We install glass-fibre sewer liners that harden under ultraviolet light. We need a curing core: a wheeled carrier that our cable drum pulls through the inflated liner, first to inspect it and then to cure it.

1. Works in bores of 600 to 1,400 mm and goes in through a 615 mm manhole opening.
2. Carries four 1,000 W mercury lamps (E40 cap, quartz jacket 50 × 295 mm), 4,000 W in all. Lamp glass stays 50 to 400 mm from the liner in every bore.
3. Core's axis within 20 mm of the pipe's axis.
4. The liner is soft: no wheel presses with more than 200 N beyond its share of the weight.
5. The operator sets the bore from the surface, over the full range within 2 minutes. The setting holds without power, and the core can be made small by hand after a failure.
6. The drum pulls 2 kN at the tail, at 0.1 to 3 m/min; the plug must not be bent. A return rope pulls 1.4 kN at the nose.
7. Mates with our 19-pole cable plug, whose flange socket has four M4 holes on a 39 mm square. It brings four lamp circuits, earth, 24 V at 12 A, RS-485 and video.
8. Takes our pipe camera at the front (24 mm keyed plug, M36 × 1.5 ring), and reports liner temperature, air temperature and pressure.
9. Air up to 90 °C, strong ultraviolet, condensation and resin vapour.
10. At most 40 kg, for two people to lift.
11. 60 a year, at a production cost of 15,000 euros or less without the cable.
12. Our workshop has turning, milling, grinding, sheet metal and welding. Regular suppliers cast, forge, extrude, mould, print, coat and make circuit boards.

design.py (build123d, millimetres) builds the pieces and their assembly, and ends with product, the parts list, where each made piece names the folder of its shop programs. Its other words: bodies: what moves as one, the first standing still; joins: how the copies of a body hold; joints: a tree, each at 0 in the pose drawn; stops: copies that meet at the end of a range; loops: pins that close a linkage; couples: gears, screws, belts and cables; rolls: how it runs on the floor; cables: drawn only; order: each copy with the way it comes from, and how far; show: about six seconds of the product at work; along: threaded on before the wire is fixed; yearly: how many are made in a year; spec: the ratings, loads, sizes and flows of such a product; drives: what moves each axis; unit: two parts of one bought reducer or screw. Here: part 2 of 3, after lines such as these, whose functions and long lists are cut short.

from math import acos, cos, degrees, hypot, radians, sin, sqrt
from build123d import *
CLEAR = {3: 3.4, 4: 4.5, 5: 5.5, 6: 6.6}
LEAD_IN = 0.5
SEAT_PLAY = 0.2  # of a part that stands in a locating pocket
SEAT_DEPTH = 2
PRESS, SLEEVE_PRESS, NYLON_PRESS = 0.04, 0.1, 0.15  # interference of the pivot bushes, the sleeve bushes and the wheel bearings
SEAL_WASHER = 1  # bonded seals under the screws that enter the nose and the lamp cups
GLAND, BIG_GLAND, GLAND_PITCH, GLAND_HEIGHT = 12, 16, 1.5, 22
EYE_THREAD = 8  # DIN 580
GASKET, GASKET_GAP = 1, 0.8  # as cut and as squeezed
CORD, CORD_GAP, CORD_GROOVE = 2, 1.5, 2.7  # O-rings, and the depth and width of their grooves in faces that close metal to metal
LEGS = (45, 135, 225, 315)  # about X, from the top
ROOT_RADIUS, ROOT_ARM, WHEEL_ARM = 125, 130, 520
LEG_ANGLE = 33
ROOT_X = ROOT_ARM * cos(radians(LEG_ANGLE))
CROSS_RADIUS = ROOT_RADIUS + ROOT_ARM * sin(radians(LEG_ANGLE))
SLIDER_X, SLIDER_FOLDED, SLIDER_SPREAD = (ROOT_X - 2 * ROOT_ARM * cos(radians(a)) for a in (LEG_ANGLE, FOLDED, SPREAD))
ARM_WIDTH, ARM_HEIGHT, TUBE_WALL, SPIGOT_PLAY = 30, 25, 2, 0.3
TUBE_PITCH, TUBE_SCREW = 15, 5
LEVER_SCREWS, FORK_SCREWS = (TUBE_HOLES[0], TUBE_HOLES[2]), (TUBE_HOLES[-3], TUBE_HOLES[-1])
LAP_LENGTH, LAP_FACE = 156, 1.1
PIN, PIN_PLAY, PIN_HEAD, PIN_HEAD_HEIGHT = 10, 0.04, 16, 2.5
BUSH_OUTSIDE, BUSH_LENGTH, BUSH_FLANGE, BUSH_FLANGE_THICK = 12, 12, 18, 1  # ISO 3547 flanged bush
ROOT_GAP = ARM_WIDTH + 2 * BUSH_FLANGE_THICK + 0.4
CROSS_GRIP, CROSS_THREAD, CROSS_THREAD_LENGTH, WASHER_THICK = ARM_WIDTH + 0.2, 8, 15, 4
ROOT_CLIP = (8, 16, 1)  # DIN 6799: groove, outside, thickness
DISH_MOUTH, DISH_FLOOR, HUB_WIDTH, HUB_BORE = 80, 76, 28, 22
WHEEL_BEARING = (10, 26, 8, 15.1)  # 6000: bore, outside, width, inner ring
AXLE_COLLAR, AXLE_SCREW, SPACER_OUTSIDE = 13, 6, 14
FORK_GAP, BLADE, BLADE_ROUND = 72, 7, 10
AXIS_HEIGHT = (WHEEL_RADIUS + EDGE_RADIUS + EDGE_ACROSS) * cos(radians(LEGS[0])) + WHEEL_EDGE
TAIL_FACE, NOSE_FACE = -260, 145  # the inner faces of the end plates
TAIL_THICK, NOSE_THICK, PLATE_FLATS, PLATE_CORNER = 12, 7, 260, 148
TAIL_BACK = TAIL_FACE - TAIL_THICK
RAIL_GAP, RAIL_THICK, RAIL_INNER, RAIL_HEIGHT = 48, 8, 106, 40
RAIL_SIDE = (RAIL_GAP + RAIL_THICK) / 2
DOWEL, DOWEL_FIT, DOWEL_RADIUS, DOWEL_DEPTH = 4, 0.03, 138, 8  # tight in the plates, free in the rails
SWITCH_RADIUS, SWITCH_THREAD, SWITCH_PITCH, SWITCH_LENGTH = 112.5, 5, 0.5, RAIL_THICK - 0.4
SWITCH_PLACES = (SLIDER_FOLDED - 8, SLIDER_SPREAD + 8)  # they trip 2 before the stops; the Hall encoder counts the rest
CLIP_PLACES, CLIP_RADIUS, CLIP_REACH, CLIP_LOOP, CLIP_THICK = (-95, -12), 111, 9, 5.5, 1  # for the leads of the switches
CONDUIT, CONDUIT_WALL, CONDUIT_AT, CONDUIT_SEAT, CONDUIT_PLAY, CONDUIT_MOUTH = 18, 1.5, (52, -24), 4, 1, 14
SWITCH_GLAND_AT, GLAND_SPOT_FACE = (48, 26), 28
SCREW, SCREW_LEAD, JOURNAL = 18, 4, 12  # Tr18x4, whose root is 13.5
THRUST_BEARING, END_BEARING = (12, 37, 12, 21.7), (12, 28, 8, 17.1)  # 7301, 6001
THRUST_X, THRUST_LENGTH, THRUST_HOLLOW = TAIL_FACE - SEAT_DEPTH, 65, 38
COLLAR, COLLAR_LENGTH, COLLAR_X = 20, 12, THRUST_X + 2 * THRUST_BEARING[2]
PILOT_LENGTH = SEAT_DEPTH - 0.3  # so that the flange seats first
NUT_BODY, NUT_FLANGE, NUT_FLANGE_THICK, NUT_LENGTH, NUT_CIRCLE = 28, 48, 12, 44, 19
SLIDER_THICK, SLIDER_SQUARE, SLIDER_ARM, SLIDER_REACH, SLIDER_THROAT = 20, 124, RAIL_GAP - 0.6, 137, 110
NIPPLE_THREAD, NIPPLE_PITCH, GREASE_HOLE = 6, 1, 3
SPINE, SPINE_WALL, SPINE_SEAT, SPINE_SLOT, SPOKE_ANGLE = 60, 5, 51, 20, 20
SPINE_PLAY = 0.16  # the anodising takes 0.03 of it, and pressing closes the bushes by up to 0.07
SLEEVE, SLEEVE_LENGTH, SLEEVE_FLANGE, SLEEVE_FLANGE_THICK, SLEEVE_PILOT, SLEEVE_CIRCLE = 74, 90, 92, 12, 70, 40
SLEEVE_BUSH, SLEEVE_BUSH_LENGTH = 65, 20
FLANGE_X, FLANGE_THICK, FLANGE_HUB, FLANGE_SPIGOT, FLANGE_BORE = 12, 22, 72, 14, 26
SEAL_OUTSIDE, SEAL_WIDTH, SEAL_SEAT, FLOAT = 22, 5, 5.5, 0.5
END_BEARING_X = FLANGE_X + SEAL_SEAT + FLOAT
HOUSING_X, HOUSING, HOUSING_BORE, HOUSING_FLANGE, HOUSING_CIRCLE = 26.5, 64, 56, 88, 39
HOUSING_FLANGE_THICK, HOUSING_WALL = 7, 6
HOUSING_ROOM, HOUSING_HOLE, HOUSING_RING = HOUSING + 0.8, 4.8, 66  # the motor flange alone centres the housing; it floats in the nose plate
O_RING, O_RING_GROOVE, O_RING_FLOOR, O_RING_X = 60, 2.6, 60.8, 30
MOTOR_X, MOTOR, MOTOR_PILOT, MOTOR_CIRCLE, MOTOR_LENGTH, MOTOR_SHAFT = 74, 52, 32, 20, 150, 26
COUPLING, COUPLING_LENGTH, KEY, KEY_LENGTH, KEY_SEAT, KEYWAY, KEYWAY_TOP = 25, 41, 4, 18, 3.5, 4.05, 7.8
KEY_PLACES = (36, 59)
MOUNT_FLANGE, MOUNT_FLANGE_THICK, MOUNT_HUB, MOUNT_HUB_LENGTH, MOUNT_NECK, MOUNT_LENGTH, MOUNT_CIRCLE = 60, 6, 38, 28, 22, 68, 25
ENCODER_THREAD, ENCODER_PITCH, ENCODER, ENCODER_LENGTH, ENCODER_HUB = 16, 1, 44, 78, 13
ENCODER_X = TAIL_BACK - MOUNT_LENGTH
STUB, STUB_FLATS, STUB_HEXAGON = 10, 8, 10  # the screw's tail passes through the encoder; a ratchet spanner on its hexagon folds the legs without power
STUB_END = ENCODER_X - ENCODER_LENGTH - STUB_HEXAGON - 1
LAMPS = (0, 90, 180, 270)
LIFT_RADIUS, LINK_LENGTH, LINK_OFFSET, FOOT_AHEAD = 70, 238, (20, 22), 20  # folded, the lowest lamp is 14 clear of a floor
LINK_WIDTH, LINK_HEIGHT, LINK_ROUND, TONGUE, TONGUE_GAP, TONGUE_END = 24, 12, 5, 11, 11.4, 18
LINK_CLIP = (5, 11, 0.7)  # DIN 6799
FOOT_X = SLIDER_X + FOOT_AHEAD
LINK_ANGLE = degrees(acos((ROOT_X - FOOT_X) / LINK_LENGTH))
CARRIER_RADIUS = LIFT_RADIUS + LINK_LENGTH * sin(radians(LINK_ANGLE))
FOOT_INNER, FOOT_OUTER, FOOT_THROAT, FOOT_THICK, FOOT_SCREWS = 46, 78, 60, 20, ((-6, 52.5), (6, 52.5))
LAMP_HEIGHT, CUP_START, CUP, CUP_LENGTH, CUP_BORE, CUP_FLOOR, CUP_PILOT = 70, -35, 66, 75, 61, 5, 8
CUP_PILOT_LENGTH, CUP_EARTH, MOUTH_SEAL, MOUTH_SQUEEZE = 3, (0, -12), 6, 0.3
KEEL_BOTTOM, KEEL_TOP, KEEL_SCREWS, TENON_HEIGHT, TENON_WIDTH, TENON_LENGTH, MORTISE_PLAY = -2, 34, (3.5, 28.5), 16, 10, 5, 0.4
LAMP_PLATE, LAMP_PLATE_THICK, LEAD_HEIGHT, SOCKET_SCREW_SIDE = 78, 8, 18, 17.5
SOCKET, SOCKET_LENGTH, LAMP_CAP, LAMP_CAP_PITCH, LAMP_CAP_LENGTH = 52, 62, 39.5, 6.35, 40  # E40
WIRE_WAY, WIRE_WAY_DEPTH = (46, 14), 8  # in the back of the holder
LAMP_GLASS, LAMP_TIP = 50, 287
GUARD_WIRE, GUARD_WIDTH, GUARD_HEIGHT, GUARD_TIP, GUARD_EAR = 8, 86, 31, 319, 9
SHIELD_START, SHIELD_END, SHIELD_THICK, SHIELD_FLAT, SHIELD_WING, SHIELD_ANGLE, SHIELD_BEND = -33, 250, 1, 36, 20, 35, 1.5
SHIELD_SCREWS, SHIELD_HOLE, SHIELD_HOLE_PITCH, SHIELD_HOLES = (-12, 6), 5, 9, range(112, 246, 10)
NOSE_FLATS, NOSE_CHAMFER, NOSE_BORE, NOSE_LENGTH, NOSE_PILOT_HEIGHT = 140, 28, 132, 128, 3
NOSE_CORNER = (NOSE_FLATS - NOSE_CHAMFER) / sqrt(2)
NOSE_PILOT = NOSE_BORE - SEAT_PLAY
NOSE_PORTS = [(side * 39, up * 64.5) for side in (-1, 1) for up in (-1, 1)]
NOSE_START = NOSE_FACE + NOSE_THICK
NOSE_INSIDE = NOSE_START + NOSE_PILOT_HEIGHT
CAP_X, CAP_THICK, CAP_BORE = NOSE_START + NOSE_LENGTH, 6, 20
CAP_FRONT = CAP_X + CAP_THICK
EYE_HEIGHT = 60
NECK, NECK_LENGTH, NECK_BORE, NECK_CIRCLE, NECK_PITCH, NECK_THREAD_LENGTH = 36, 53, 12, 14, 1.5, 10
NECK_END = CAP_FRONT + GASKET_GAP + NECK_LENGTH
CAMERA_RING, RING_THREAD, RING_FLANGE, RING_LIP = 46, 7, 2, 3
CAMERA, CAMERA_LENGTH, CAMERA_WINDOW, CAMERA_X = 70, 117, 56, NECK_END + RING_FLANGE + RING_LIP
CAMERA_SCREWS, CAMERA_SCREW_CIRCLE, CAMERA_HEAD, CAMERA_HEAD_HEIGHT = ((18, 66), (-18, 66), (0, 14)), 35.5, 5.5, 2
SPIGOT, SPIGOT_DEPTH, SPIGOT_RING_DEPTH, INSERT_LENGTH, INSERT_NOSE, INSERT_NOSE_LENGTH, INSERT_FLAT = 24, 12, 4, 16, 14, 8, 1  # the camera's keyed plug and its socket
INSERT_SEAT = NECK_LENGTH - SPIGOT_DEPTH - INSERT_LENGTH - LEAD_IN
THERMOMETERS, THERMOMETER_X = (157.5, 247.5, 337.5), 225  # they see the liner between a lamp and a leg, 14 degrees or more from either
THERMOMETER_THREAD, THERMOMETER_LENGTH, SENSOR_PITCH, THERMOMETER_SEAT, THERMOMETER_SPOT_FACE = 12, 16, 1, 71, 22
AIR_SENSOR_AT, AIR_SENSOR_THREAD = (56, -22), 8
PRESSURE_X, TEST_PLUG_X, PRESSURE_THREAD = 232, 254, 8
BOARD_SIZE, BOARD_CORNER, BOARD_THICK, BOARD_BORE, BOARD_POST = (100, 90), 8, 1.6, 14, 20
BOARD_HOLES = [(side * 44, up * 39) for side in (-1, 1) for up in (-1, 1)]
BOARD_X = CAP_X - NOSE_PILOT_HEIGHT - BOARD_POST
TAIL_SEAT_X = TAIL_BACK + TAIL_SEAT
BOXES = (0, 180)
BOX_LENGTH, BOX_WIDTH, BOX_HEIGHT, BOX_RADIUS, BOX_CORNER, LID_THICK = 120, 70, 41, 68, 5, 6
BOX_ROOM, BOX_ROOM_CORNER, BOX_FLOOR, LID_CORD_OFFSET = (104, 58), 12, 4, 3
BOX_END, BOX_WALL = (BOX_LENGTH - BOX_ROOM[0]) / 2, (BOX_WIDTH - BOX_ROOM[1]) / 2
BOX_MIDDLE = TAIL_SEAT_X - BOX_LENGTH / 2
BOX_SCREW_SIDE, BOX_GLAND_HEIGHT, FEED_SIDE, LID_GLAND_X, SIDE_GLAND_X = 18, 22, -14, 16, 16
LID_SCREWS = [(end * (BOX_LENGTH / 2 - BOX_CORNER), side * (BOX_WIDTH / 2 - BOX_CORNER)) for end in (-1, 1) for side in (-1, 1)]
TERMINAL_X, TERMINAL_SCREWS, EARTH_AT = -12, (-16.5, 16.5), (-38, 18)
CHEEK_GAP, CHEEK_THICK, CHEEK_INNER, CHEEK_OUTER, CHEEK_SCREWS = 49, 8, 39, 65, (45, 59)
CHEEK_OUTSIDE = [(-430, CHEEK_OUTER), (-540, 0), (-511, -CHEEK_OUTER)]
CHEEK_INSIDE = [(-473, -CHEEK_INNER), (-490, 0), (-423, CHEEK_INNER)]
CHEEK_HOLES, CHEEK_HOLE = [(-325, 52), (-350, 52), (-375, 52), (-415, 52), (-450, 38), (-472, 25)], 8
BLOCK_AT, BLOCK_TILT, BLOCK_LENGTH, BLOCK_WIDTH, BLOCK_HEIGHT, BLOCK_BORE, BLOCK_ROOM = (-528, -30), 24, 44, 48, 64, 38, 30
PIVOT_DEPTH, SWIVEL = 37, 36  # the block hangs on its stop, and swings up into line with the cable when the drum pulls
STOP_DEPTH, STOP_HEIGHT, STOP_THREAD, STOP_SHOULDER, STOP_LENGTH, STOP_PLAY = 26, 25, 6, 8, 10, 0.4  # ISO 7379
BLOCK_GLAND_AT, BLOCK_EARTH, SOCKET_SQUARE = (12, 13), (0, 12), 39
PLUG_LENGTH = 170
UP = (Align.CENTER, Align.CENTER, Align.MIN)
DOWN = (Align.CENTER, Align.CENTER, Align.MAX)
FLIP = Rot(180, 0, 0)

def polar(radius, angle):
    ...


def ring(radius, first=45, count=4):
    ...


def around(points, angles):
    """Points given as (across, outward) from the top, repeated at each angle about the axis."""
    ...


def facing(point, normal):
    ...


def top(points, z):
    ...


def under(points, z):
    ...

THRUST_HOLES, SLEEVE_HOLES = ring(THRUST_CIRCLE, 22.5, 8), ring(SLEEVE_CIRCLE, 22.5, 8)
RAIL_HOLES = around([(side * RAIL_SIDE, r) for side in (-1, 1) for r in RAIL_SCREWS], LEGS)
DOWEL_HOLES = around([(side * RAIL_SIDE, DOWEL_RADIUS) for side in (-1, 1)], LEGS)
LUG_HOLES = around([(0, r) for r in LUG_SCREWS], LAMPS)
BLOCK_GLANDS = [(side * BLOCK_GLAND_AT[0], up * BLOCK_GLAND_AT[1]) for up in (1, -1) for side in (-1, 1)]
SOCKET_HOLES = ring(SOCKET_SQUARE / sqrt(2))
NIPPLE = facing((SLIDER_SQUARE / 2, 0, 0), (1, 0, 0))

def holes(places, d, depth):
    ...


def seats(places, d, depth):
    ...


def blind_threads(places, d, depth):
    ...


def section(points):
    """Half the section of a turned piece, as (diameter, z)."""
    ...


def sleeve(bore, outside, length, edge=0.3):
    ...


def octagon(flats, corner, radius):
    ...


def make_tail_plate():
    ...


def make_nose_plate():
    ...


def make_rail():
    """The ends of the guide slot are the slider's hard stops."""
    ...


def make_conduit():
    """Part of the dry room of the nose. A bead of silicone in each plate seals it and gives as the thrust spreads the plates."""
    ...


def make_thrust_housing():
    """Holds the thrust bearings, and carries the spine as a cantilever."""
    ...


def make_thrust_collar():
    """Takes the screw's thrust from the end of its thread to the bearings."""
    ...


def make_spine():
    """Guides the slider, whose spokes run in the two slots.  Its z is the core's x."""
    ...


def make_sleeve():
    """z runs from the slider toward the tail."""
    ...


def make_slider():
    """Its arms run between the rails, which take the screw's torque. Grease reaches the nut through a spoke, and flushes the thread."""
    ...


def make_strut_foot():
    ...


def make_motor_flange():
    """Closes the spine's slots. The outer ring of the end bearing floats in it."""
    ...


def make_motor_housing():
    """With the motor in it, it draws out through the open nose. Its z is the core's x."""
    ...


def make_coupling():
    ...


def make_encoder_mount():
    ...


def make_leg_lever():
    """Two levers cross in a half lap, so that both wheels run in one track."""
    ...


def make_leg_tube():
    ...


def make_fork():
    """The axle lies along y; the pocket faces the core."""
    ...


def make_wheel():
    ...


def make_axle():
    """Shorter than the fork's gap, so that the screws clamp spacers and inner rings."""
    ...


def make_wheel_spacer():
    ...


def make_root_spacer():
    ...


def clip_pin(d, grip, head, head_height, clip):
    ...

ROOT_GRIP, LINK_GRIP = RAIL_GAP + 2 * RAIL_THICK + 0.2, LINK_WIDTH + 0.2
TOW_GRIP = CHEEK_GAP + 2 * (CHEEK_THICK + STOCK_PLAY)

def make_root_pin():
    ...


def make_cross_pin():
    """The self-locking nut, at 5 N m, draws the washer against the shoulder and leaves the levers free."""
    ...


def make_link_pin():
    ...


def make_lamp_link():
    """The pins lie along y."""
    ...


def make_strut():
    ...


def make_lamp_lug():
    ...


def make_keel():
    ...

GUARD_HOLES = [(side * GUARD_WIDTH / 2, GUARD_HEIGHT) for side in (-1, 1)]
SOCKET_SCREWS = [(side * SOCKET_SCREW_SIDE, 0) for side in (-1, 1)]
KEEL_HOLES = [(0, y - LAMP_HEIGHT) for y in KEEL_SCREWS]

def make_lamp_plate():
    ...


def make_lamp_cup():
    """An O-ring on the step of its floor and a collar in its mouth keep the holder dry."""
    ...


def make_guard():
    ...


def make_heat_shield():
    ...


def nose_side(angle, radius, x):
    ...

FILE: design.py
def make_nose_housing():
    with BuildPart() as part:
        extrude(octagon(NOSE_FLATS, NOSE_CORNER, 4), NOSE_LENGTH)
        Hole(NOSE_BORE / 2)
        holes([Pos(0, 0, NOSE_LENGTH), *under([(0, 0)], 0)], NOSE_PILOT + 2 * CORD_GROOVE, CORD_GAP)
        blind_threads(top(NOSE_PORTS, NOSE_LENGTH) + under(NOSE_PORTS, 0), 4, 14)
        holes([nose_side(a, THERMOMETER_SEAT + 12, THERMOMETER_X) for a in THERMOMETERS], THERMOMETER_SPOT_FACE, 12)
        holes([nose_side(a, THERMOMETER_SEAT, THERMOMETER_X) for a in THERMOMETERS], THERMOMETER_THREAD, 6)
        holes([nose_side(LEGS[0], NOSE_CORNER, x) for x in (PRESSURE_X, TEST_PLUG_X)], PRESSURE_THREAD, 15)
    return part.part


def make_neck_gasket():
    with BuildPart() as part:
        Cylinder(NECK / 2, GASKET, align=UP)
        Hole(CAP_BORE / 2)
        holes(top(ring(NECK_CIRCLE), GASKET), CLEAR[4], GASKET)
    return part.part


def make_nose_cap():
    inside, height = -NOSE_PILOT_HEIGHT, CAP_THICK + NOSE_PILOT_HEIGHT
    with BuildPart() as part:
        extrude(octagon(NOSE_FLATS + 2, NOSE_CORNER + 1, 5), CAP_THICK)
        revolve(section([(0, inside), (NOSE_PILOT - 2 * LEAD_IN, inside), (NOSE_PILOT, inside + LEAD_IN), (NOSE_PILOT, 1), (0, 1)]), Axis.Z)
        seats([Pos(0, 0, CAP_THICK)], CAP_BORE, height)
        for points, d in ((NOSE_PORTS + ring(NECK_CIRCLE), CLEAR[4]), ([(0, EYE_HEIGHT)], EYE_THREAD), ([AIR_SENSOR_AT], AIR_SENSOR_THREAD)):
            holes(top(points, CAP_THICK), d, height)
        blind_threads(under(BOARD_HOLES, inside), 3, 5.5)
    return part.part


def make_camera_neck():
    """A set screw holds the socket with its key upright; the camera's ring screws onto the M36x1.5 end."""
    pilot = CAP_BORE - 0.04
    with BuildPart() as part:
        revolve(section([(NECK_BORE, -3), (pilot - 1, -3), (pilot, LEAD_IN - 3), (pilot, 0), (NECK, 0), (NECK, NECK_LENGTH - 1), (NECK - 2, NECK_LENGTH),
                         (SPIGOT + 2, NECK_LENGTH), (SPIGOT, NECK_LENGTH - 1), (SPIGOT, INSERT_SEAT), (NECK_BORE, INSERT_SEAT)]), Axis.Z)
        blind_threads(under(ring(NECK_CIRCLE), 0), 4, 13)
        holes([facing((0, -NECK / 2, INSERT_SEAT + INSERT_LENGTH / 2), (0, -1, 0))], 4, NECK / 2)
    return part.part


def make_board():
    with BuildPart() as part:
        with BuildSketch():
            RectangleRounded(*BOARD_SIZE, BOARD_CORNER)
            Circle(BOARD_BORE / 2, mode=Mode.SUBTRACT)
        extrude(amount=BOARD_THICK)
        holes(top(BOARD_HOLES, BOARD_THICK), 3.2, BOARD_THICK)
    return part.part


# Tail

def box_room(offset=0):
    with BuildSketch() as sketch:
        RectangleRounded(*[size + 2 * offset for size in BOX_ROOM], BOX_ROOM_CORNER + offset)
    return sketch.sketch


def make_terminal_box():
    with BuildPart() as part:
        with BuildSketch():
            RectangleRounded(BOX_LENGTH, BOX_WIDTH, BOX_CORNER)
        extrude(amount=BOX_HEIGHT)
        extrude(Pos(0, 0, BOX_FLOOR) * box_room(), BOX_HEIGHT, mode=Mode.SUBTRACT)
        with BuildSketch(Plane.XY.offset(BOX_HEIGHT)):
            add(box_room(LID_CORD_OFFSET + CORD_GROOVE / 2))
            add(box_room(LID_CORD_OFFSET - CORD_GROOVE / 2), mode=Mode.SUBTRACT)
        extrude(amount=-CORD_GAP, mode=Mode.SUBTRACT)
        blind_threads(top(LID_SCREWS, BOX_HEIGHT), 3, 9)
        holes(top([(TERMINAL_X, y) for y in TERMINAL_SCREWS], BOX_FLOOR), 3, BOX_FLOOR)
        holes(top([EARTH_AT], BOX_FLOOR), 4, BOX_FLOOR)
        holes([facing((BOX_LENGTH / 2, side * BOX_SCREW_SIDE, BOX_GLAND_HEIGHT), (1, 0, 0)) for side in (-1, 1)], 5, BOX_END + 1)
        holes([facing((-BOX_LENGTH / 2, FEED_SIDE, BOX_GLAND_HEIGHT), (-1, 0, 0))], GLAND, BOX_END + 1)
        holes([facing((SIDE_GLAND_X, BOX_WIDTH / 2, BOX_GLAND_HEIGHT), (0, 1, 0))], GLAND, BOX_WALL)
    return part.part


def make_box_lid():
    with BuildPart() as part:
        with BuildSketch():
            RectangleRounded(BOX_LENGTH, BOX_WIDTH, BOX_CORNER)
        extrude(amount=LID_THICK)
        holes(top(LID_SCREWS, LID_THICK), CLEAR[3], LID_THICK)
        holes([Pos(LID_GLAND_X, 0, LID_THICK)], GLAND, LID_THICK)
        holes(top([EARTH_AT], LID_THICK), 4, LID_THICK)
    return part.part


def make_tow_cheek():
    """The block swings on the pin; the ends of the two curved slots stop it."""
    pivot = Vector(BLOCK_AT) + Vector(polar(PIVOT_DEPTH, BLOCK_TILT))
    stop = Vector(STOP_DEPTH - PIVOT_DEPTH, STOP_HEIGHT)
    bearing, play = degrees(acos(stop.X / stop.length)), degrees(STOP_PLAY / 2 / stop.length)
    with BuildPart() as part:
        with BuildSketch() as outline:
            Polygon((TAIL_SEAT_X, CHEEK_INNER), (TAIL_SEAT_X, CHEEK_OUTER), *CHEEK_OUTSIDE, (TAIL_SEAT_X, -CHEEK_OUTER), (TAIL_SEAT_X, -CHEEK_INNER),
                    *CHEEK_INSIDE, align=None)
            fillet([v for v in outline.vertices() if v.X < TAIL_SEAT_X - 1], 8)
            for up in (-1, 1):
                with BuildLine(mode=Mode.PRIVATE) as slot:
                    CenterArc(pivot, stop.length, BLOCK_TILT + up * bearing - SWIVEL + play, SWIVEL - 2 * play)
                SlotArc(slot.edge(), STOP_SHOULDER + STOP_PLAY, mode=Mode.SUBTRACT)
        extrude(amount=CHEEK_THICK)
        holes(top(CHEEK_HOLES, CHEEK_THICK), CHEEK_HOLE, CHEEK_THICK)
        seats([Pos(pivot) * FLIP], PIN + SEAT_PLAY, CHEEK_THICK)
        blind_threads([facing((TAIL_SEAT_X, up * y, CHEEK_THICK / 2), (1, 0, 0)) for up in (-1, 1) for y in CHEEK_SCREWS], 4, 14)
    return part.part


def make_tow_pin():
    with BuildPart() as part:
        revolve(clip_pin(PIN - PIN_PLAY, TOW_GRIP, PIN_HEAD, PIN_HEAD_HEIGHT, ROOT_CLIP), Axis.Z)
    return part.part


STOP_PLACES = [facing((side * BLOCK_WIDTH / 2, up * STOP_HEIGHT, STOP_DEPTH), (side, 0, 0)) for side in (-1, 1) for up in (-1, 1)]


def make_tail_block():
    """z runs from the socket's face toward the cage. The core holes of the glands break into the side of the wire room."""
    with BuildPart() as part:
        with BuildSketch():
            RectangleRounded(BLOCK_WIDTH, BLOCK_HEIGHT, 2)
        extrude(amount=BLOCK_LENGTH)
        holes(under([(0, 0)], 0), BLOCK_BORE, BLOCK_ROOM)
        holes(under([(0, 0)], 0), BLOCK_BORE - SEAT_PLAY + 2 * CORD_GROOVE, CORD_GAP)
        holes(top(BLOCK_GLANDS, BLOCK_LENGTH), GLAND, 11)
        holes(top(BLOCK_GLANDS, BLOCK_LENGTH), GLAND - GLAND_PITCH, 18)
        blind_threads(under(SOCKET_HOLES, 0), 4, 10)
        blind_threads(under([BLOCK_EARTH], BLOCK_ROOM), 4, 6)
        blind_threads(STOP_PLACES, STOP_THREAD, 13)
        seats([facing((BLOCK_WIDTH / 2, 0, PIVOT_DEPTH), (1, 0, 0))], PIN, BLOCK_WIDTH)
        holes([facing((0, -BLOCK_HEIGHT / 2, BLOCK_LENGTH / 2), (0, -1, 0))], EYE_THREAD, BLOCK_HEIGHT / 2)
    return part.part


# Standard parts

def hexagon(flats, z, height, mode=Mode.ADD):
    with BuildSketch(Plane.XY.offset(z)) as sketch:
        RegularPolygon(flats / 2, 6, major_radius=False)
    extrude(sketch.sketch, height, mode=mode)


def cap_screw(d, length):
    head, key = {3: (5.5, 2.5), 4: (7, 3), 5: (8.5, 4), 6: (10, 5)}[d]
    with BuildPart() as part:
        revolve(section([(0, -length), (0.8 * d, -length), (d, 0.1 * d - length), (d, 0), (head, 0), (head, 0.9 * d), (head - 0.2 * d, d), (0, d)]), Axis.Z)
        hexagon(key, d, -0.55 * d, Mode.SUBTRACT)
    return part.part


def button_screw(d, length):
    head, key = {3: (5.7, 2), 4: (7.6, 2.5), 5: (9.5, 3), 6: (10.5, 4)}[d]
    height = 0.55 * d
    with BuildPart() as part:
        revolve(section([(0, -length), (0.8 * d, -length), (d, 0.1 * d - length), (d, 0), (head, 0), (head, 0.15 * height), (0.85 * head, 0.5 * height),
                         (0.5 * head, height), (0, height)]), Axis.Z)
        hexagon(key, height, -0.7 * height, Mode.SUBTRACT)
    return part.part


def make_shoulder_screw():
    """Its shoulder stands on z = 0."""
    head = STOP_LENGTH + 5.5
    with BuildPart() as part:
        revolve(section([(0, -11), (STOP_THREAD - 1, -11), (STOP_THREAD, -10.5), (STOP_THREAD, 0), (STOP_SHOULDER, 0), (STOP_SHOULDER, STOP_LENGTH),
                         (13, STOP_LENGTH), (13, head - 0.5), (12, head), (0, head)]), Axis.Z)
        hexagon(4, head, -3.3, Mode.SUBTRACT)
    return part.part


def dowel(length):
    with BuildPart() as part:
        Cylinder(DOWEL / 2, length, align=UP)
        chamfer(part.edges().filter_by(GeomType.CIRCLE), 0.4)
    return part.part


def make_set_screw():
    with BuildPart() as part:
        revolve(section([(0, -5), (3.1, -5), (4, -4.5), (4, 0), (0, 0)]), Axis.Z)
        hexagon(2, 0, -2, Mode.SUBTRACT)
    return part.part


def nut(d, flats, height, collar=0):
    with BuildPart() as part:
        hexagon(flats, 0, height)
        if collar:
            Cylinder(flats / 2 - 0.5, height + collar, align=UP)
        Hole(d / 2)
    return part.part


def washer(bore, outside, thickness):
    with BuildPart() as part:
        Cylinder(outside / 2, thickness, align=UP)
        Hole(bore / 2)
    return part.part


def e_clip(groove, outside, thickness):
    with BuildPart() as part:
        Cylinder(outside / 2, thickness, align=UP)
        Hole(groove / 2)
        Box(outside, 0.85 * groove, thickness, align=(Align.MIN, Align.CENTER, Align.MIN), mode=Mode.SUBTRACT)
    return part.part


def inner_ring(bore, outside, width, land):
    return washer(bore, land, width)


def outer_ring(bore, outside, width, land):
    with BuildPart() as part:
        revolve(sleeve(land + 0.2, outside, width), Axis.Z)
    return part.part


def gland(d):
    flats, height = d + 3, GLAND_HEIGHT + 0.75 * (d - GLAND)
    with BuildPart() as part:
        revolve(section([(0, -8), (d, -8), (d, 5.5), (flats + 1.7, 5.5), (flats + 1.7, height - 6), (flats, height - 3), (d, height), (0, height)]), Axis.Z)
        hexagon(flats, 0, 3.5)
        Hole(0.35 * d if d > GLAND else 3.6)
    return part.part


def make_locknut():
    with BuildPart() as part:
        revolve(section([(JOURNAL, 0), (18, 0), (21, 1), (21, 5), (18, 7.6), (JOURNAL, 7.6)]), Axis.Z)
        with PolarLocations(10.5, 4):
            Box(3, 3, 7.6, align=UP, mode=Mode.SUBTRACT)
    return part.part


def make_flanged_bush():
    length, d = BUSH_LENGTH - BUSH_FLANGE_THICK, BUSH_OUTSIDE + PRESS
    with BuildPart() as part:
        revolve(section([(PIN, -length), (d - 0.6, -length), (d, 0.6 - length), (d, 0), (BUSH_FLANGE, 0),
                         (BUSH_FLANGE, BUSH_FLANGE_THICK), (PIN, BUSH_FLANGE_THICK)]), Axis.Z)
    return part.part


def make_sleeve_bush():
    with BuildPart() as part:
        revolve(sleeve(SPINE, SLEEVE_BUSH + SLEEVE_PRESS, SLEEVE_BUSH_LENGTH, LEAD_IN), Axis.Z)
    return part.part


def o_ring(bore, cord=CORD):
    with BuildPart() as part:
        Torus((bore + cord) / 2, cord / 2)
    return part.part


def make_lid_gasket():
    """An O-ring, as it lies in the groove of the box."""
    with BuildPart() as part:
        with BuildSketch(Plane.XZ):
            with Locations((BOX_ROOM[0] / 2 + LID_CORD_OFFSET, 0)):
                Circle(CORD / 2)
        sweep(path=box_room(LID_CORD_OFFSET).wire())
    return part.part


def make_mouth_seal():
    """Its rim presses on the cup, its lip on the neck of the lamp."""
    rim, lip = CUP_BORE + 2 * MOUTH_SQUEEZE, LAMP_CAP - 2 * MOUTH_SQUEEZE
    with BuildPart() as part:
        revolve(section([(lip, 0), (rim, 0), (rim, MOUTH_SEAL), (rim - 5, MOUTH_SEAL), (rim - 5, 2), (lip + 4, 2), (lip + 4, MOUTH_SEAL - 1), (lip, MOUTH_SEAL - 1)]), Axis.Z)
    return part.part


def make_conduit_bush():
    """Keeps the control cable off the edge of the nose plate; its flange lies on z = 0."""
    d, bore, length = CONDUIT_MOUTH + 0.2, CONDUIT_MOUTH - 4, NOSE_THICK + NOSE_PILOT_HEIGHT - CONDUIT_SEAT
    with BuildPart() as part:
        revolve(section([(bore + 1, -length), (d - 1, -length), (d, LEAD_IN - length), (d, 0), (CONDUIT_MOUTH + 2, 0), (CONDUIT_MOUTH + 2, 1), (bore + 1, 1),
                         (bore, LEAD_IN), (bore, LEAD_IN - length)]), Axis.Z)
    return part.part


def make_grease_nipple():
    with BuildPart() as part:
        revolve(section([(0, -5.5), (NIPPLE_THREAD, -5.5), (NIPPLE_THREAD, 3), (4.8, 3), (4.8, 5.5), (6.5, 7), (6.5, 8), (4, 9.5), (0, 9.5)]), Axis.Z)
        hexagon(7, 0, 3)
    return part.part


def make_lead_clip():
    with BuildPart() as part:
        with BuildSketch(Plane.YZ):
            with Locations((CLIP_REACH, 0)):
                Rectangle(CLIP_REACH + 4, CLIP_THICK, align=(Align.MAX, Align.MIN))
            with Locations((CLIP_REACH, CLIP_LOOP / 2 + CLIP_THICK)):
                Circle(CLIP_LOOP / 2 + CLIP_THICK)
                Circle(CLIP_LOOP / 2, mode=Mode.SUBTRACT)
        extrude(amount=4, both=True)
        holes([Pos(0, 0, CLIP_THICK)], CLEAR[3], CLIP_THICK)
    return part.part


def make_shaft_seal():
    d = SEAL_OUTSIDE + 0.2
    with BuildPart() as part:
        revolve(section([(JOURNAL, 0), (d, 0), (d, SEAL_WIDTH), (SEAL_OUTSIDE - 3, SEAL_WIDTH), (SEAL_OUTSIDE - 3, 1.5),
                         (JOURNAL + 2.5, 1.5), (JOURNAL + 2.5, 4), (JOURNAL, 4)]), Axis.Z)
    return part.part


def key_outline(z, width=KEY - 0.03):
    """The seats are P9."""
    with BuildSketch(Plane.YZ.offset(KEY_SEAT)) as sketch:
        with Locations((0, z)):
            SlotOverall(KEY_LENGTH, width, rotation=90)
    return sketch.sketch


def make_key():
    with BuildPart() as part:
        extrude(key_outline(0, KEY), KEY)
    return part.part


def make_eye_bolt():
    with BuildPart() as part:
        revolve(section([(0, -13), (EYE_THREAD, -13), (EYE_THREAD, 0), (20, 0), (20, 3), (12, 7), (0, 7)]), Axis.Z)
        with Locations((0, 0, 18.5)):
            Torus(14, 4, rotation=(0, 90, 0))
    return part.part


# Bought units

def make_lead_screw():
    """Rolled screw whose ends are turned under the root of the thread; its z is the core's x."""
    shoulder, stub = COLLAR_X + COLLAR_LENGTH, STUB_END + STUB_HEXAGON
    seat, end = JOURNAL + 0.01, JOURNAL - 0.02  # k6 for the end bearing, f7 for the coupling
    with BuildPart() as part:
        revolve(section([(0, stub), (STUB - 1, stub), (STUB, stub + LEAD_IN), (STUB, THRUST_X - 11), (JOURNAL, THRUST_X - 10), (JOURNAL, shoulder),
                         (SCREW, shoulder), (SCREW, FLANGE_X - 6), (seat, FLANGE_X - 3), (seat, HOUSING_X - FLOAT), (end, HOUSING_X), (end, 46),
                         (JOURNAL - 2, 47), (0, 47)]), Axis.Z)
        hexagon(STUB_FLATS, STUB_END, STUB_HEXAGON)
        extrude(key_outline(KEY_PLACES[0]), KEY, mode=Mode.SUBTRACT)
        with Locations((0, STUB_FLATS / 2, stub)):  # drives the encoder
            Box(STUB, STUB, ENCODER_LENGTH + 12, align=(Align.CENTER, Align.MIN, Align.MIN), mode=Mode.SUBTRACT)
    return part.part


def make_lead_nut():
    with BuildPart() as part:
        Cylinder(NUT_FLANGE / 2, NUT_FLANGE_THICK, align=DOWN)
        Cylinder(NUT_BODY / 2 - 0.02, NUT_LENGTH - NUT_FLANGE_THICK, align=UP)
        Hole(SCREW / 2 + 0.05)
        holes(top(ring(NUT_CIRCLE), 0), 5, NUT_FLANGE_THICK)
        holes([facing((NUT_BODY / 2, 0, SLIDER_THICK / 2 - SEAT_DEPTH), (1, 0, 0))], GREASE_HOLE, NUT_BODY / 2)
    return part.part


def make_gearmotor():
    with BuildPart() as part:
        revolve(section([(JOURNAL + 0.1, -3), (MOTOR_PILOT - 0.04, -3), (MOTOR_PILOT - 0.04, 0), (MOTOR, 0), (MOTOR, 62), (MOTOR - 2, 62), (MOTOR - 2, 66),
                         (MOTOR, 66), (MOTOR, MOTOR_LENGTH - 1), (MOTOR - 2, MOTOR_LENGTH), (32, MOTOR_LENGTH), (32, MOTOR_LENGTH + 14),
                         (0, MOTOR_LENGTH + 14), (0, 15), (JOURNAL + 0.1, 15)]), Axis.Z)
        holes(under(ring(MOTOR_CIRCLE), 0), 5, 12)
    return part.part


def make_motor_shaft():
    with BuildPart() as part:
        revolve(section([(0, -MOTOR_SHAFT), (JOURNAL - 1, -MOTOR_SHAFT), (JOURNAL - 0.02, 0.5 - MOTOR_SHAFT), (JOURNAL - 0.02, 14.9), (0, 14.9)]), Axis.Z)
        extrude(key_outline(KEY_PLACES[1] - MOTOR_X), KEY, mode=Mode.SUBTRACT)
    return part.part


def make_encoder():
    with BuildPart() as part:
        revolve(section([(ENCODER_HUB + 0.1, -8), (ENCODER_THREAD, -8), (ENCODER_THREAD, 0), (ENCODER - 2, 0), (ENCODER, 1), (ENCODER, 10), (ENCODER - 2, 10),
                         (ENCODER - 2, ENCODER_LENGTH - 8), (ENCODER, ENCODER_LENGTH - 8), (ENCODER, ENCODER_LENGTH - 1), (ENCODER - 2, ENCODER_LENGTH),
                         (ENCODER_HUB + 0.1, ENCODER_LENGTH), (ENCODER_HUB + 0.1, 12.1), (20.1, 12.1), (20.1, 5.9), (ENCODER_HUB + 0.1, 5.9)]), Axis.Z)
        with Locations((-ENCODER / 2, 0, ENCODER_LENGTH - 18)):
            Cylinder(5, 10, rotation=(0, 90, 0))
    return part.part


def make_encoder_hub():
    with BuildPart() as part:
        with BuildSketch(Plane.XY.offset(-8)):
            Circle(ENCODER_HUB / 2)
            Circle(STUB / 2 + 0.02, mode=Mode.SUBTRACT)
            with Locations((0, STUB_FLATS / 2 + 0.02)):
                Rectangle(STUB - 3, 1, align=(Align.CENTER, Align.MIN))
        extrude(amount=ENCODER_LENGTH + 8)
        revolve(section([(ENCODER_HUB, 6), (20, 6), (20, 12), (ENCODER_HUB, 12)]), Axis.Z)
    return part.part


def threaded_sensor(d, length, flats, head, probe=None):
    """The thread points to -z."""
    with BuildPart() as part:
        Cylinder(d / 2, length, align=DOWN)
        hexagon(flats, 0, head)
        if probe:
            Cylinder(probe[0] / 2, probe[1], align=UP)
        else:
            holes([Pos(0, 0, head)], 0.6 * d, 1)
    return part.part


def make_test_plug():
    with BuildPart() as part:
        revolve(section([(0, -8), (PRESSURE_THREAD, -8), (PRESSURE_THREAD, 0), (12, 0), (12, 3), (0, 3)]), Axis.Z)
        hexagon(4, 3, -3.5, Mode.SUBTRACT)
    return part.part


def make_board_post():
    with BuildPart() as part:
        hexagon(5.5, 0, BOARD_POST)
        Cylinder(1.5, 4.5, align=DOWN)
        holes([Pos(0, 0, BOARD_POST)], 3, 7)
    return part.part


def insert_nose(play=0):
    """The flat keys the camera upright."""
    with BuildSketch() as sketch:
        Circle(INSERT_NOSE / 2 + play)
        with Locations((0, INSERT_FLAT - INSERT_NOSE / 2 - play)):
            Rectangle(INSERT_NOSE, INSERT_NOSE, align=(Align.CENTER, Align.MAX), mode=Mode.SUBTRACT)
    return sketch.sketch


def make_camera_socket():
    with BuildPart() as part:
        Cylinder(SPIGOT / 2 - 0.03, INSERT_LENGTH, align=UP)
        with Locations((0, INSERT_FLAT - SPIGOT / 2, 0)):
            Box(SPIGOT, SPIGOT, INSERT_LENGTH, align=(Align.CENTER, Align.MAX, Align.MIN), mode=Mode.SUBTRACT)
        extrude(Pos(0, 0, INSERT_LENGTH) * insert_nose(), INSERT_NOSE_LENGTH)
    return part.part


def make_camera_ring():
    """z runs from the end of the neck."""
    front, lip = RING_FLANGE + RING_LIP - 0.2, NECK - 6
    with BuildPart() as part:
        revolve(section([(NECK, -RING_THREAD), (CAMERA_RING - 4, -RING_THREAD), (CAMERA_RING, 2 - RING_THREAD), (CAMERA_RING, front - 1), (CAMERA_RING - 2, front),
                         (lip, front), (lip, RING_FLANGE), (NECK, RING_FLANGE)]), Axis.Z)
    return part.part


def make_camera():
    """Metal shell with a light pod above and below, and a ring of LEDs round the lens."""
    seat, plug = NECK_END - CAMERA_X, SPIGOT - 0.06
    groove, floor, tip = seat - SPIGOT_RING_DEPTH, SPIGOT - 2.4, seat - SPIGOT_DEPTH
    with BuildPart() as part:
        extrude(octagon(CAMERA, 43, 3), CAMERA_LENGTH)
        chamfer(part.edges().group_by(Axis.Z)[0], 2)
        chamfer(part.edges().group_by(Axis.Z)[-1], 1)
        with BuildSketch(Plane.YZ) as pods:
            with Locations((0, 62)):
                Rectangle(CAMERA + 20, 58)
            chamfer(pods.vertices(), 7)
        extrude(amount=19, both=True)
        revolve(section([(0, tip), (plug - 1, tip), (plug, tip + LEAD_IN), (plug, groove - 1.1), (floor, groove - 1.1), (floor, groove + 1.1), (plug, groove + 1.1),
                         (plug, seat), (NECK - 2, seat), (NECK - 2, -RING_LIP), (NECK - 6.4, -RING_LIP), (NECK - 6.4, 0), (0, 0)]), Axis.Z)
        extrude(Pos(0, 0, tip) * insert_nose(0.05), INSERT_NOSE_LENGTH, mode=Mode.SUBTRACT)
        holes([Pos(0, 0, CAMERA_LENGTH)], CAMERA_WINDOW - 4, 1)
        holes([Pos(0, 0, CAMERA_LENGTH - 1)], CAMERA_WINDOW, 3 + GASKET_GAP)
        holes([Pos(0, 0, CAMERA_LENGTH - 4)], 20, 6)
        holes(top(ring(19, 0, 8), CAMERA_LENGTH - 4), 8, 2)
        screws = [*top(ring(CAMERA_SCREW_CIRCLE), CAMERA_LENGTH), *[facing((side * CAMERA / 2, y, z), (side, 0, 0)) for side in (-1, 1) for y, z in CAMERA_SCREWS]]
        holes(screws, CAMERA_HEAD + 1, CAMERA_HEAD_HEIGHT)
        with Locations(*screws):
            Cylinder(CAMERA_HEAD / 2, CAMERA_HEAD_HEIGHT, align=DOWN)
        with BuildSketch(*[Plane(place) for place in screws]):
            RegularPolygon(1.25, 6, major_radius=False)
        extrude(amount=-CAMERA_HEAD_HEIGHT, mode=Mode.SUBTRACT)
    return part.part


def make_camera_window():
    with BuildPart() as part:
        Cylinder(CAMERA_WINDOW / 2 - 0.2, 3, align=UP)
    return part.part


def make_lamp_socket():
    with BuildPart() as part:
        Cylinder(SOCKET / 2, SOCKET_LENGTH, align=UP)
        holes([Pos(0, 0, SOCKET_LENGTH)], LAMP_CAP, LAMP_CAP_LENGTH)
        holes(under(SOCKET_SCREWS, 0), 4, 14)
        with BuildSketch():
            SlotOverall(*WIRE_WAY, rotation=90)
        extrude(amount=WIRE_WAY_DEPTH, mode=Mode.SUBTRACT)
    return part.part


def make_lamp():
    """Mercury burner in a quartz jacket; z runs from the foot of the cap."""
    tip, r, neck = LAMP_TIP - CUP_START - CUP_FLOOR - SOCKET_LENGTH + LAMP_CAP_LENGTH, LAMP_GLASS / 2, LAMP_CAP_LENGTH + 6
    with BuildPart() as part:
        with BuildSketch(Plane.XZ):
            with BuildLine():
                Polyline((r, tip - r), (r, neck + 10), (LAMP_CAP / 2, neck), (LAMP_CAP / 2, 0), (0, 0), (0, tip))
                RadiusArc((0, tip), (r, tip - r), r)
            make_face()
            with BuildLine():
                Polyline((r - 1.5, tip - r), (r - 1.5, neck + 11), (LAMP_CAP / 2 - 1.5, neck + 1), (4, neck + 1), (4, 85), (10, 95), (10, tip - 65),
                         (4, tip - 55), (4, tip - 30), (0, tip - 30), (0, tip - 1.5))
                RadiusArc((0, tip - 1.5), (r - 1.5, tip - r), r - 1.5)
            make_face(mode=Mode.SUBTRACT)
        revolve(axis=Axis.Z)
    return part.part


def make_terminal():
    with BuildPart() as part:
        Box(20, 54, 16, align=UP)
        holes(top([(0, y) for y in TERMINAL_SCREWS], 16), CLEAR[3], 16)
        holes(top([(0, y) for y in TERMINAL_SCREWS], 16), 6, 10)
        holes(top([(x, y) for x in (-5, 5) for y in range(-22, 23, 11)], 16), 5, 4)
    return part.part


def make_earth_lug():
    with BuildPart() as part:
        Cylinder(4.5, 1, align=UP)
        with Locations((0, -6, 0)):
            Box(4, 6, 1, align=UP)
        with Locations((0, -10, 0)):
            Box(4, 6, 3.5, align=UP)
        Hole(2.15)
    return part.part


def make_tail_socket():
    with BuildPart() as part:
        with BuildSketch():
            RectangleRounded(BLOCK_WIDTH, BLOCK_WIDTH, 4)
        extrude(amount=4)
        Cylinder(18, 24, align=UP)
        Cylinder((BLOCK_BORE - SEAT_PLAY) / 2, 6, align=DOWN)
        chamfer(part.edges().group_by(Axis.Z)[0], LEAD_IN)
        holes([Pos(0, 0, 24)], 31, 12)
        holes(top(SOCKET_HOLES, 4), CLEAR[4], 4)
    return part.part


def make_plug():
    with BuildPart() as part:
        revolve(section([(0, 12), (30.8, 12), (30.8, 24), (36, 24), (36, 32), (44, 34), (44, 80), (38, 86), (38, 100), (42, 100), (42, 122), (32, 128),
                         (22, PLUG_LENGTH), (0, PLUG_LENGTH)]), Axis.Z)
    return part.part

def make_plug_ring():
    with BuildPart() as part:
        revolve(section([(36, 10), (56, 10), (58, 11), (58, 30), (56, 31), (36, 31)]), Axis.Z)
        with Locations((0, 0, 10)), PolarLocations(31, 10):
            Cylinder(5, 21, align=UP, mode=Mode.SUBTRACT)
    return part.part


# Places

CORE = Pos(0, 0, AXIS_HEIGHT)
AXIAL = Plane.YZ.location  # z toward the camera, y up
SQUARE = Rot(-90, 0, 0)  # stands a piece's z on a station's y, which points outward


def at(x):
    return CORE * Pos(x, 0, 0) * AXIAL


def aft(x):
    return at(x) * Rot(0, 180, 0)


def station(angle):
    """x along the core, y outward at this angle, z along the pins."""
    return CORE * Rot(angle + 90, 0, 0)


def endwise(place, x, y=0):
    """In a station: z along the core, y outward."""
    return place * Pos(x, y) * Rot(0, 90, 0)


LEG_STATIONS = [station(a) for a in LEGS]
CROSSINGS = [s * Pos(0, CROSS_RADIUS) for s in LEG_STATIONS]
ARMS = [c * turn for c in CROSSINGS for turn in (Rot(0, 0, 180 - LEG_ANGLE), Rot(0, 0, LEG_ANGLE) * FLIP)]  # rear, front; y faces the core
ROOTS = [arm * Pos(-ROOT_ARM, 0) for arm in ARMS]
HUBS = [arm * Pos(WHEEL_ARM, 0) for arm in ARMS]
ROOT_PINS = [s * Pos(x, ROOT_RADIUS, -ROOT_GRIP / 2) for s in LEG_STATIONS for x in (ROOT_X, SLIDER_X)]
CROSS_PINS = [c * (Pos() if k % 2 else FLIP) * Pos(0, 0, -CROSS_GRIP / 2) for k, c in enumerate(CROSSINGS)]
SIDES = (Pos(), FLIP)
LAMP_STATIONS = [station(a) for a in LAMPS]
LINKS = [s * Pos(ROOT_X + dx, LIFT_RADIUS + dy) * Rot(0, 0, 180 - LINK_ANGLE) for s in LAMP_STATIONS for dx, dy in ((0, 0), LINK_OFFSET)]  # inner, outer
STRUTS = [s * Pos(FOOT_X, LIFT_RADIUS) * Rot(0, 0, LINK_ANGLE) for s in LAMP_STATIONS]
CARRIERS = [s * Pos(FOOT_X, CARRIER_RADIUS) for s in LAMP_STATIONS]
CUPS = [endwise(c, CUP_START, LAMP_HEIGHT) for c in CARRIERS]
LAMP_BACKS = [cup * Pos(0, 0, -LAMP_PLATE_THICK) for cup in CUPS]
LINK_PINS = [pivot * Pos(0, 0, -LINK_GRIP / 2) for k in range(4) for pivot in (  # at the foot, the link's middle, the lug (2) and the keel (2)
    STRUTS[k], STRUTS[k] * Pos(LINK_LENGTH / 2, 0), LINKS[2 * k], LINKS[2 * k + 1], CARRIERS[k], CARRIERS[k] * Pos(*LINK_OFFSET))]
FLAT = Pos(0, 0, -TONGUE / 2)
BOX_PLACES = [station(a) * Pos(BOX_MIDDLE, BOX_RADIUS) * SQUARE for a in BOXES]
LIDS = [box * Pos(0, 0, BOX_HEIGHT) for box in BOX_PLACES]
BOX_GLANDS = [gland_place for box, lid in zip(BOX_PLACES, LIDS) for gland_place in (  # feed, side lamp, own lamp
    box * facing((-BOX_LENGTH / 2, FEED_SIDE, BOX_GLAND_HEIGHT), (-1, 0, 0)), box * facing((SIDE_GLAND_X, BOX_WIDTH / 2, BOX_GLAND_HEIGHT), (0, 1, 0)),
    lid * Pos(LID_GLAND_X, 0, LID_THICK))]
BLOCK = endwise(station(0) * Pos(*BLOCK_AT) * Rot(0, 0, BLOCK_TILT), 0)
TAIL_SOCKET = BLOCK * Rot(0, 180, 0)
TOW_PIN = BLOCK * facing((TOW_GRIP / 2, 0, PIVOT_DEPTH), (-1, 0, 0))
EARTH_PLACES = [*[box * Pos(*EARTH_AT, BOX_FLOOR) for box in BOX_PLACES], *[lid * Pos(*EARTH_AT) * Rot(0, 180, 0) for lid in LIDS],
                BLOCK * Pos(*BLOCK_EARTH, BLOCK_ROOM) * Rot(0, 180, 0), *[cup * Pos(*CUP_EARTH, CUP_FLOOR) * Rot(0, 0, 180) for cup in CUPS]]
SWITCHES = [LEG_STATIONS[3] * Pos(x, SWITCH_RADIUS, -RAIL_GAP / 2 - RAIL_THICK) * FLIP for x in SWITCH_PLACES]
CLIPS = [LEG_STATIONS[3] * Pos(x, CLIP_RADIUS, -RAIL_GAP / 2 - RAIL_THICK) * FLIP for x in CLIP_PLACES]
THERMOMETER_PLACES = [at(NOSE_START) * nose_side(a, THERMOMETER_SEAT, THERMOMETER_X) for a in THERMOMETERS]
PRESSURE, TEST_PLUG = (at(NOSE_START) * nose_side(LEGS[0], NOSE_CORNER, x) for x in (PRESSURE_X, TEST_PLUG_X))
INSERT = at(CAP_FRONT + GASKET_GAP + INSERT_SEAT)
SLIDER_BACK = SLIDER_X - SLIDER_THICK / 2
SPINE_SCREWS = [station(a) * Pos(FLANGE_X - FLANGE_SPIGOT / 2, (SPINE - SPINE_PLAY) / 2) * SQUARE for a in (0, 180)]
SQUEEZE = (GASKET - GASKET_GAP) / 2


def each(places, piece):
    return [place * piece for place in places]


def on(frames, places):
    return [frame * place for frame in frames for place in places]


if __name__ == "__main__":
    m4x12, m4x16, m4x20, m5x16, m5x20, m5x30 = (cap_screw(*size) for size in ((4, 12), (4, 16), (4, 20), (5, 16), (5, 20), (5, 30)))
    small_gland, big_gland, bush, root_clip, set_screw = gland(GLAND), gland(BIG_GLAND), make_flanged_bush(), e_clip(*ROOT_CLIP), make_set_screw()
    wheel_bearings = on(HUBS, [side * Pos(0, 0, HUB_WIDTH / 2 - WHEEL_BEARING[2]) for side in SIDES])
    thrust_bearings = [at(THRUST_X + k * THRUST_BEARING[2]) for k in range(2)]
    assembly = Compound(children=[
        at(TAIL_BACK) * make_tail_plate(),  # Tail plate-1
        at(NOSE_FACE) * make_nose_plate(),  # Nose plate-1
        *each(on(LEG_STATIONS, [Pos(0, 0, side * RAIL_SIDE - RAIL_THICK / 2) for side in (-1, 1)]), make_rail()),  # Rail
        *each(on([at(TAIL_BACK)], under(RAIL_HOLES, 0)), m4x20),  # Rail screw
        *each(on([at(NOSE_FACE)], top(RAIL_HOLES, NOSE_THICK)), m4x16),  # Nose rail screw
        *each(on([at(TAIL_BACK)], top(DOWEL_HOLES, 0)), dowel(16)),  # Rail dowel
        *each(on([at(NOSE_FACE)], under(DOWEL_HOLES, NOSE_THICK)), dowel(12)),  # Nose dowel
        at(TAIL_FACE - CONDUIT_SEAT + CONDUIT_PLAY / 2) * Pos(*CONDUIT_AT) * make_conduit(),  # Conduit-1
        at(TAIL_BACK) * under([CONDUIT_AT], 0)[0] * big_gland,  # Conduit gland-1
        at(NOSE_INSIDE) * Pos(*CONDUIT_AT) * make_conduit_bush(),  # Conduit bush-1
        at(NOSE_FACE) * under([SWITCH_GLAND_AT], SEAT_DEPTH)[0] * big_gland,  # Switch gland-1
        *each(SWITCHES, threaded_sensor(SWITCH_THREAD, SWITCH_LENGTH, 7, 3, (SWITCH_THREAD, 14))),  # Proximity switch
        *each(CLIPS, make_lead_clip()),  # Lead clip
        *each(on(CLIPS, [Pos(0, 0, CLIP_THICK)]), cap_screw(3, 6)),  # Clip screw

        at(TAIL_FACE) * make_thrust_housing(),  # Thrust housing-1
        *each(on([at(TAIL_BACK)], under(THRUST_HOLES, 0)), cap_screw(6, 20)),  # Thrust screw
        at(0) * make_spine(),  # Spine-1
        *each(SPINE_SCREWS, m4x12),  # Spine screw
        *each(thrust_bearings, inner_ring(*THRUST_BEARING)),  # Thrust bearing inner
        *each(thrust_bearings, outer_ring(*THRUST_BEARING)),  # Thrust bearing outer
        aft(THRUST_X) * make_locknut(),  # Bearing nut-1
        at(COLLAR_X) * make_thrust_collar(),  # Thrust collar-1
        at(0) * make_lead_screw(),  # Lead screw-1
        at(SLIDER_BACK + SEAT_DEPTH) * make_lead_nut(),  # Lead nut-1
        at(SLIDER_X) * make_slider(),  # Slider-1
        at(SLIDER_X) * NIPPLE * make_grease_nipple(),  # Grease nipple-1
        *each(on([at(SLIDER_X)], top(ring(NUT_CIRCLE), SLIDER_THICK / 2)), m5x30),  # Nut screw
        aft(SLIDER_BACK) * make_sleeve(),  # Sleeve-1
        *each([aft(SLIDER_BACK) * Pos(0, 0, z) for z in (-PILOT_LENGTH, SLEEVE_LENGTH - SLEEVE_BUSH_LENGTH)], make_sleeve_bush()),  # Sleeve bush
        *each(on([at(SLIDER_X)], top(SLEEVE_HOLES, SLIDER_THICK / 2)), m5x30),  # Sleeve screw
        *each([endwise(s, SLIDER_X + SLIDER_THICK / 2 - SEAT_DEPTH) for s in LAMP_STATIONS], make_strut_foot()),  # Strut foot
        *each(on([at(SLIDER_X)], under(around(FOOT_SCREWS, LAMPS), -SLIDER_THICK / 2)), cap_screw(4, 30)),  # Foot screw
        at(FLANGE_X) * make_motor_flange(),  # Motor flange-1
        at(FLANGE_X) * make_shaft_seal(),  # Shaft seal-1
        at(END_BEARING_X) * inner_ring(*END_BEARING),  # End bearing inner-1
        at(END_BEARING_X) * outer_ring(*END_BEARING),  # End bearing outer-1
        at(HOUSING_X) * make_coupling(),  # Coupling-1
        *each([at(x) for x in KEY_PLACES], make_key()),  # Key
        at(KEY_PLACES[0]) * facing((COUPLING / 2, 0, 0), (1, 0, 0)) * set_screw,  # Coupling screw-1
        at(0) * make_motor_housing(),  # Motor housing-1
        at(O_RING_X) * o_ring(O_RING),  # O-ring-1
        at(NOSE_INSIDE - CORD_GAP / 2) * o_ring(HOUSING_RING),  # Housing seal-1
        *each(on([at(NOSE_INSIDE)], top(ring(HOUSING_CIRCLE), HOUSING_FLANGE_THICK)), m4x12),  # Housing screw
        at(MOTOR_X) * make_gearmotor(),  # Gearmotor-1
        at(MOTOR_X) * make_motor_shaft(),  # Motor shaft-1
        *each(on([at(MOTOR_X)], under(ring(MOTOR_CIRCLE), -HOUSING_WALL)), m5x16),  # Motor screw
        aft(TAIL_BACK) * make_encoder_mount(),  # Encoder mount-1
        *each(on([aft(TAIL_BACK)], top(ring(MOUNT_CIRCLE), MOUNT_FLANGE_THICK)), m4x16),  # Mount screw
        aft(ENCODER_X) * make_encoder(),  # Encoder-1
        aft(ENCODER_X) * make_encoder_hub(),  # Encoder hub-1

        *each(ARMS, make_leg_lever()),  # Leg lever
        *each(ARMS, make_leg_tube()),  # Leg tube
        *each(on(ARMS, [SQUARE]), make_fork()),  # Fork
        *each([arm * SIDES[1 - k % 2] * Pos(x, 0, ARM_WIDTH / 2) for k, arm in enumerate(ARMS) for x in LEVER_SCREWS + FORK_SCREWS], button_screw(TUBE_SCREW, 16)),  # Tube screw
        *each(on(ROOTS, [side * Pos(0, 0, ARM_WIDTH / 2) for side in SIDES]), bush),  # Root bush
        *each(on(ARMS, [Pos(0, 0, -LAP_FACE)]), bush),  # Cross bush
        *each(ROOT_PINS, make_root_pin()),  # Root pin
        *each(on(ROOT_PINS, [Pos(0, 0, ROOT_GRIP + 0.05)]), root_clip),  # Root clip
        *each(on(ROOTS[::2], [side * Pos(0, 0, ROOT_GAP / 2) for side in SIDES]), make_root_spacer()),  # Root spacer
        *each(CROSS_PINS, make_cross_pin()),  # Cross pin
        *each(on(CROSS_PINS, [Pos(0, 0, CROSS_GRIP)]), washer(8.4, 21, WASHER_THICK)),  # Cross washer
        *each(on(CROSS_PINS, [Pos(0, 0, CROSS_GRIP + WASHER_THICK)]), nut(CROSS_THREAD, 13, 6.8, 2.4)),  # Cross nut
        *each(HUBS, make_wheel()),  # Wheel
        *each(HUBS, make_axle()),  # Axle
        *each(wheel_bearings, inner_ring(*WHEEL_BEARING)),  # Wheel bearing inner
        *each(wheel_bearings, outer_ring(*WHEEL_BEARING)),  # Wheel bearing outer
        *each(on(HUBS, [side * Pos(0, 0, HUB_WIDTH / 2) for side in SIDES]), make_wheel_spacer()),  # Wheel spacer
        *each(on(HUBS, [side * Pos(0, 0, FORK_GAP / 2 + BLADE) for side in SIDES]), button_screw(AXLE_SCREW, 20)),  # Axle screw

        *each(on(LAMP_STATIONS, [FLAT]), make_lamp_lug()),  # Lamp lug
        *each([at(NOSE_INSIDE + SEAL_WASHER if hypot(*p) < NOSE_PILOT / 2 else NOSE_FACE + NOSE_THICK) * Pos(*p) for p in LUG_HOLES], m5x20),  # Lug screw
        *each(on([at(NOSE_INSIDE)], top(LUG_HOLES[::2], 0)), washer(5.7, 10, SEAL_WASHER)),  # Lug seal
        *each(on(LINKS, [Rot(-90, 0, 0)]), make_lamp_link()),  # Lamp link
        *each(on(STRUTS, [FLAT]), make_strut()),  # Strut
        *each(LINK_PINS, make_link_pin()),  # Link pin
        *each(on(LINK_PINS, [Pos(0, 0, LINK_GRIP + 0.05)]), e_clip(*LINK_CLIP)),  # Link clip
        *each(on(CARRIERS, [FLAT]), make_keel()),  # Keel
        *each(LAMP_BACKS, make_lamp_plate()),  # Lamp plate
        *each(on(LAMP_BACKS, under(KEEL_HOLES, 0)), m4x20),  # Keel screw
        *each(CUPS, make_lamp_cup()),  # Lamp cup
        *each(on(CUPS, [Pos(0, 0, CORD_GAP / 2)]), o_ring(O_RING)),  # Cup seal
        *each(on(CUPS, [Pos(0, 0, CUP_FLOOR + SOCKET_LENGTH)]), make_mouth_seal()),  # Mouth seal
        *each(on(EARTH_PLACES[5:], [Pos(0, 0, 1)]), m4x12),  # Cup screw
        *each(on(CUPS, [Pos(0, 0, CUP_FLOOR)]), make_lamp_socket()),  # Lamp socket
        *each(on(LAMP_BACKS, under(SOCKET_SCREWS, -SEAL_WASHER)), cap_screw(4, 25)),  # Socket screw
        *each(on(LAMP_BACKS, under(SOCKET_SCREWS, 0)), washer(4.5, 7, SEAL_WASHER)),  # Socket seal
        *each(on(CUPS, [Pos(0, 0, CUP_FLOOR + SOCKET_LENGTH - LAMP_CAP_LENGTH)]), make_lamp()),  # UV lamp
        *each(on(LAMP_BACKS, under([(0, LEAD_HEIGHT)], 0)), small_gland),  # Lead gland
        *each(on(CARRIERS, [Pos(0, LAMP_HEIGHT + GUARD_HEIGHT) * SQUARE]), make_guard()),  # Guard
        *each(on(LAMP_BACKS, [facing((x, y + GUARD_WIRE / 2 + 5, LAMP_PLATE_THICK / 2), (0, 1, 0)) for x, y in GUARD_HOLES]), set_screw),  # Guard screw
        *each(on(CARRIERS, [Pos(0, KEEL_TOP) * SQUARE]), make_heat_shield()),  # Heat shield
        *each(on(CARRIERS, [Pos(x, KEEL_TOP + SHIELD_THICK) * SQUARE for x in SHIELD_SCREWS]), button_screw(3, 8)),  # Shield screw

        at(NOSE_START) * make_nose_housing(),  # Nose housing-1
        *each([at(NOSE_START + CORD_GAP / 2), at(CAP_X - CORD_GAP / 2)], o_ring(NOSE_BORE)),  # Nose gasket
        *each(on([at(NOSE_FACE)], under(NOSE_PORTS, 0)), m4x20),  # Nose screw
        at(CAP_X) * make_nose_cap(),  # Nose cap-1
        *each(on([at(CAP_FRONT)], top(NOSE_PORTS, 0)), button_screw(4, 16)),  # Cap screw
        at(CAP_FRONT - SQUEEZE) * make_neck_gasket(),  # Neck gasket-1
        at(CAP_FRONT + GASKET_GAP) * make_camera_neck(),  # Camera neck-1
        *each(on([at(CAP_X)], under(ring(NECK_CIRCLE), -NOSE_PILOT_HEIGHT)), m4x20),  # Neck screw
        INSERT * make_camera_socket(),  # Camera socket-1
        INSERT * facing((0, INSERT_FLAT - SPIGOT / 2 - 5, INSERT_LENGTH / 2), (0, -1, 0)) * set_screw,  # Neck set screw-1
        at(CAMERA_X) * make_camera(),  # Camera-1
        at(NECK_END) * make_camera_ring(),  # Camera ring-1
        at(NECK_END - SPIGOT_RING_DEPTH) * o_ring(SPIGOT - 2.5, 1.5),  # Camera seal-1
        at(CAMERA_X + CAMERA_LENGTH - 4) * make_camera_window(),  # Camera window-1
        at(CAMERA_X + CAMERA_LENGTH - 4 - GASKET_GAP - SQUEEZE) * washer(CAMERA_WINDOW - 6, CAMERA_WINDOW - 0.4, GASKET),  # Window gasket-1
        *each([at(CAP_FRONT) * Pos(0, EYE_HEIGHT), BLOCK * Pos(0, -BLOCK_HEIGHT / 2, BLOCK_LENGTH / 2) * Rot(90, 0, 0)], make_eye_bolt()),  # Eye bolt
        *each(THERMOMETER_PLACES, threaded_sensor(THERMOMETER_THREAD, THERMOMETER_LENGTH, 14, 6)),  # Infrared sensor
        at(CAP_FRONT) * Pos(*AIR_SENSOR_AT) * threaded_sensor(AIR_SENSOR_THREAD, 10, 12, 5, (4, 25)),  # Air sensor-1
        PRESSURE * threaded_sensor(PRESSURE_THREAD, 12, 10, 3),  # Pressure sensor-1
        TEST_PLUG * make_test_plug(),  # Test plug-1
        aft(BOARD_X) * make_board(),  # Board-1
        *each(on([aft(BOARD_X)], top(BOARD_HOLES, -BOARD_POST)), make_board_post()),  # Board post
        *each(on([aft(BOARD_X)], top(BOARD_HOLES, BOARD_THICK)), cap_screw(3, 6)),  # Board screw

        *each(BOX_PLACES, make_terminal_box()),  # Terminal box
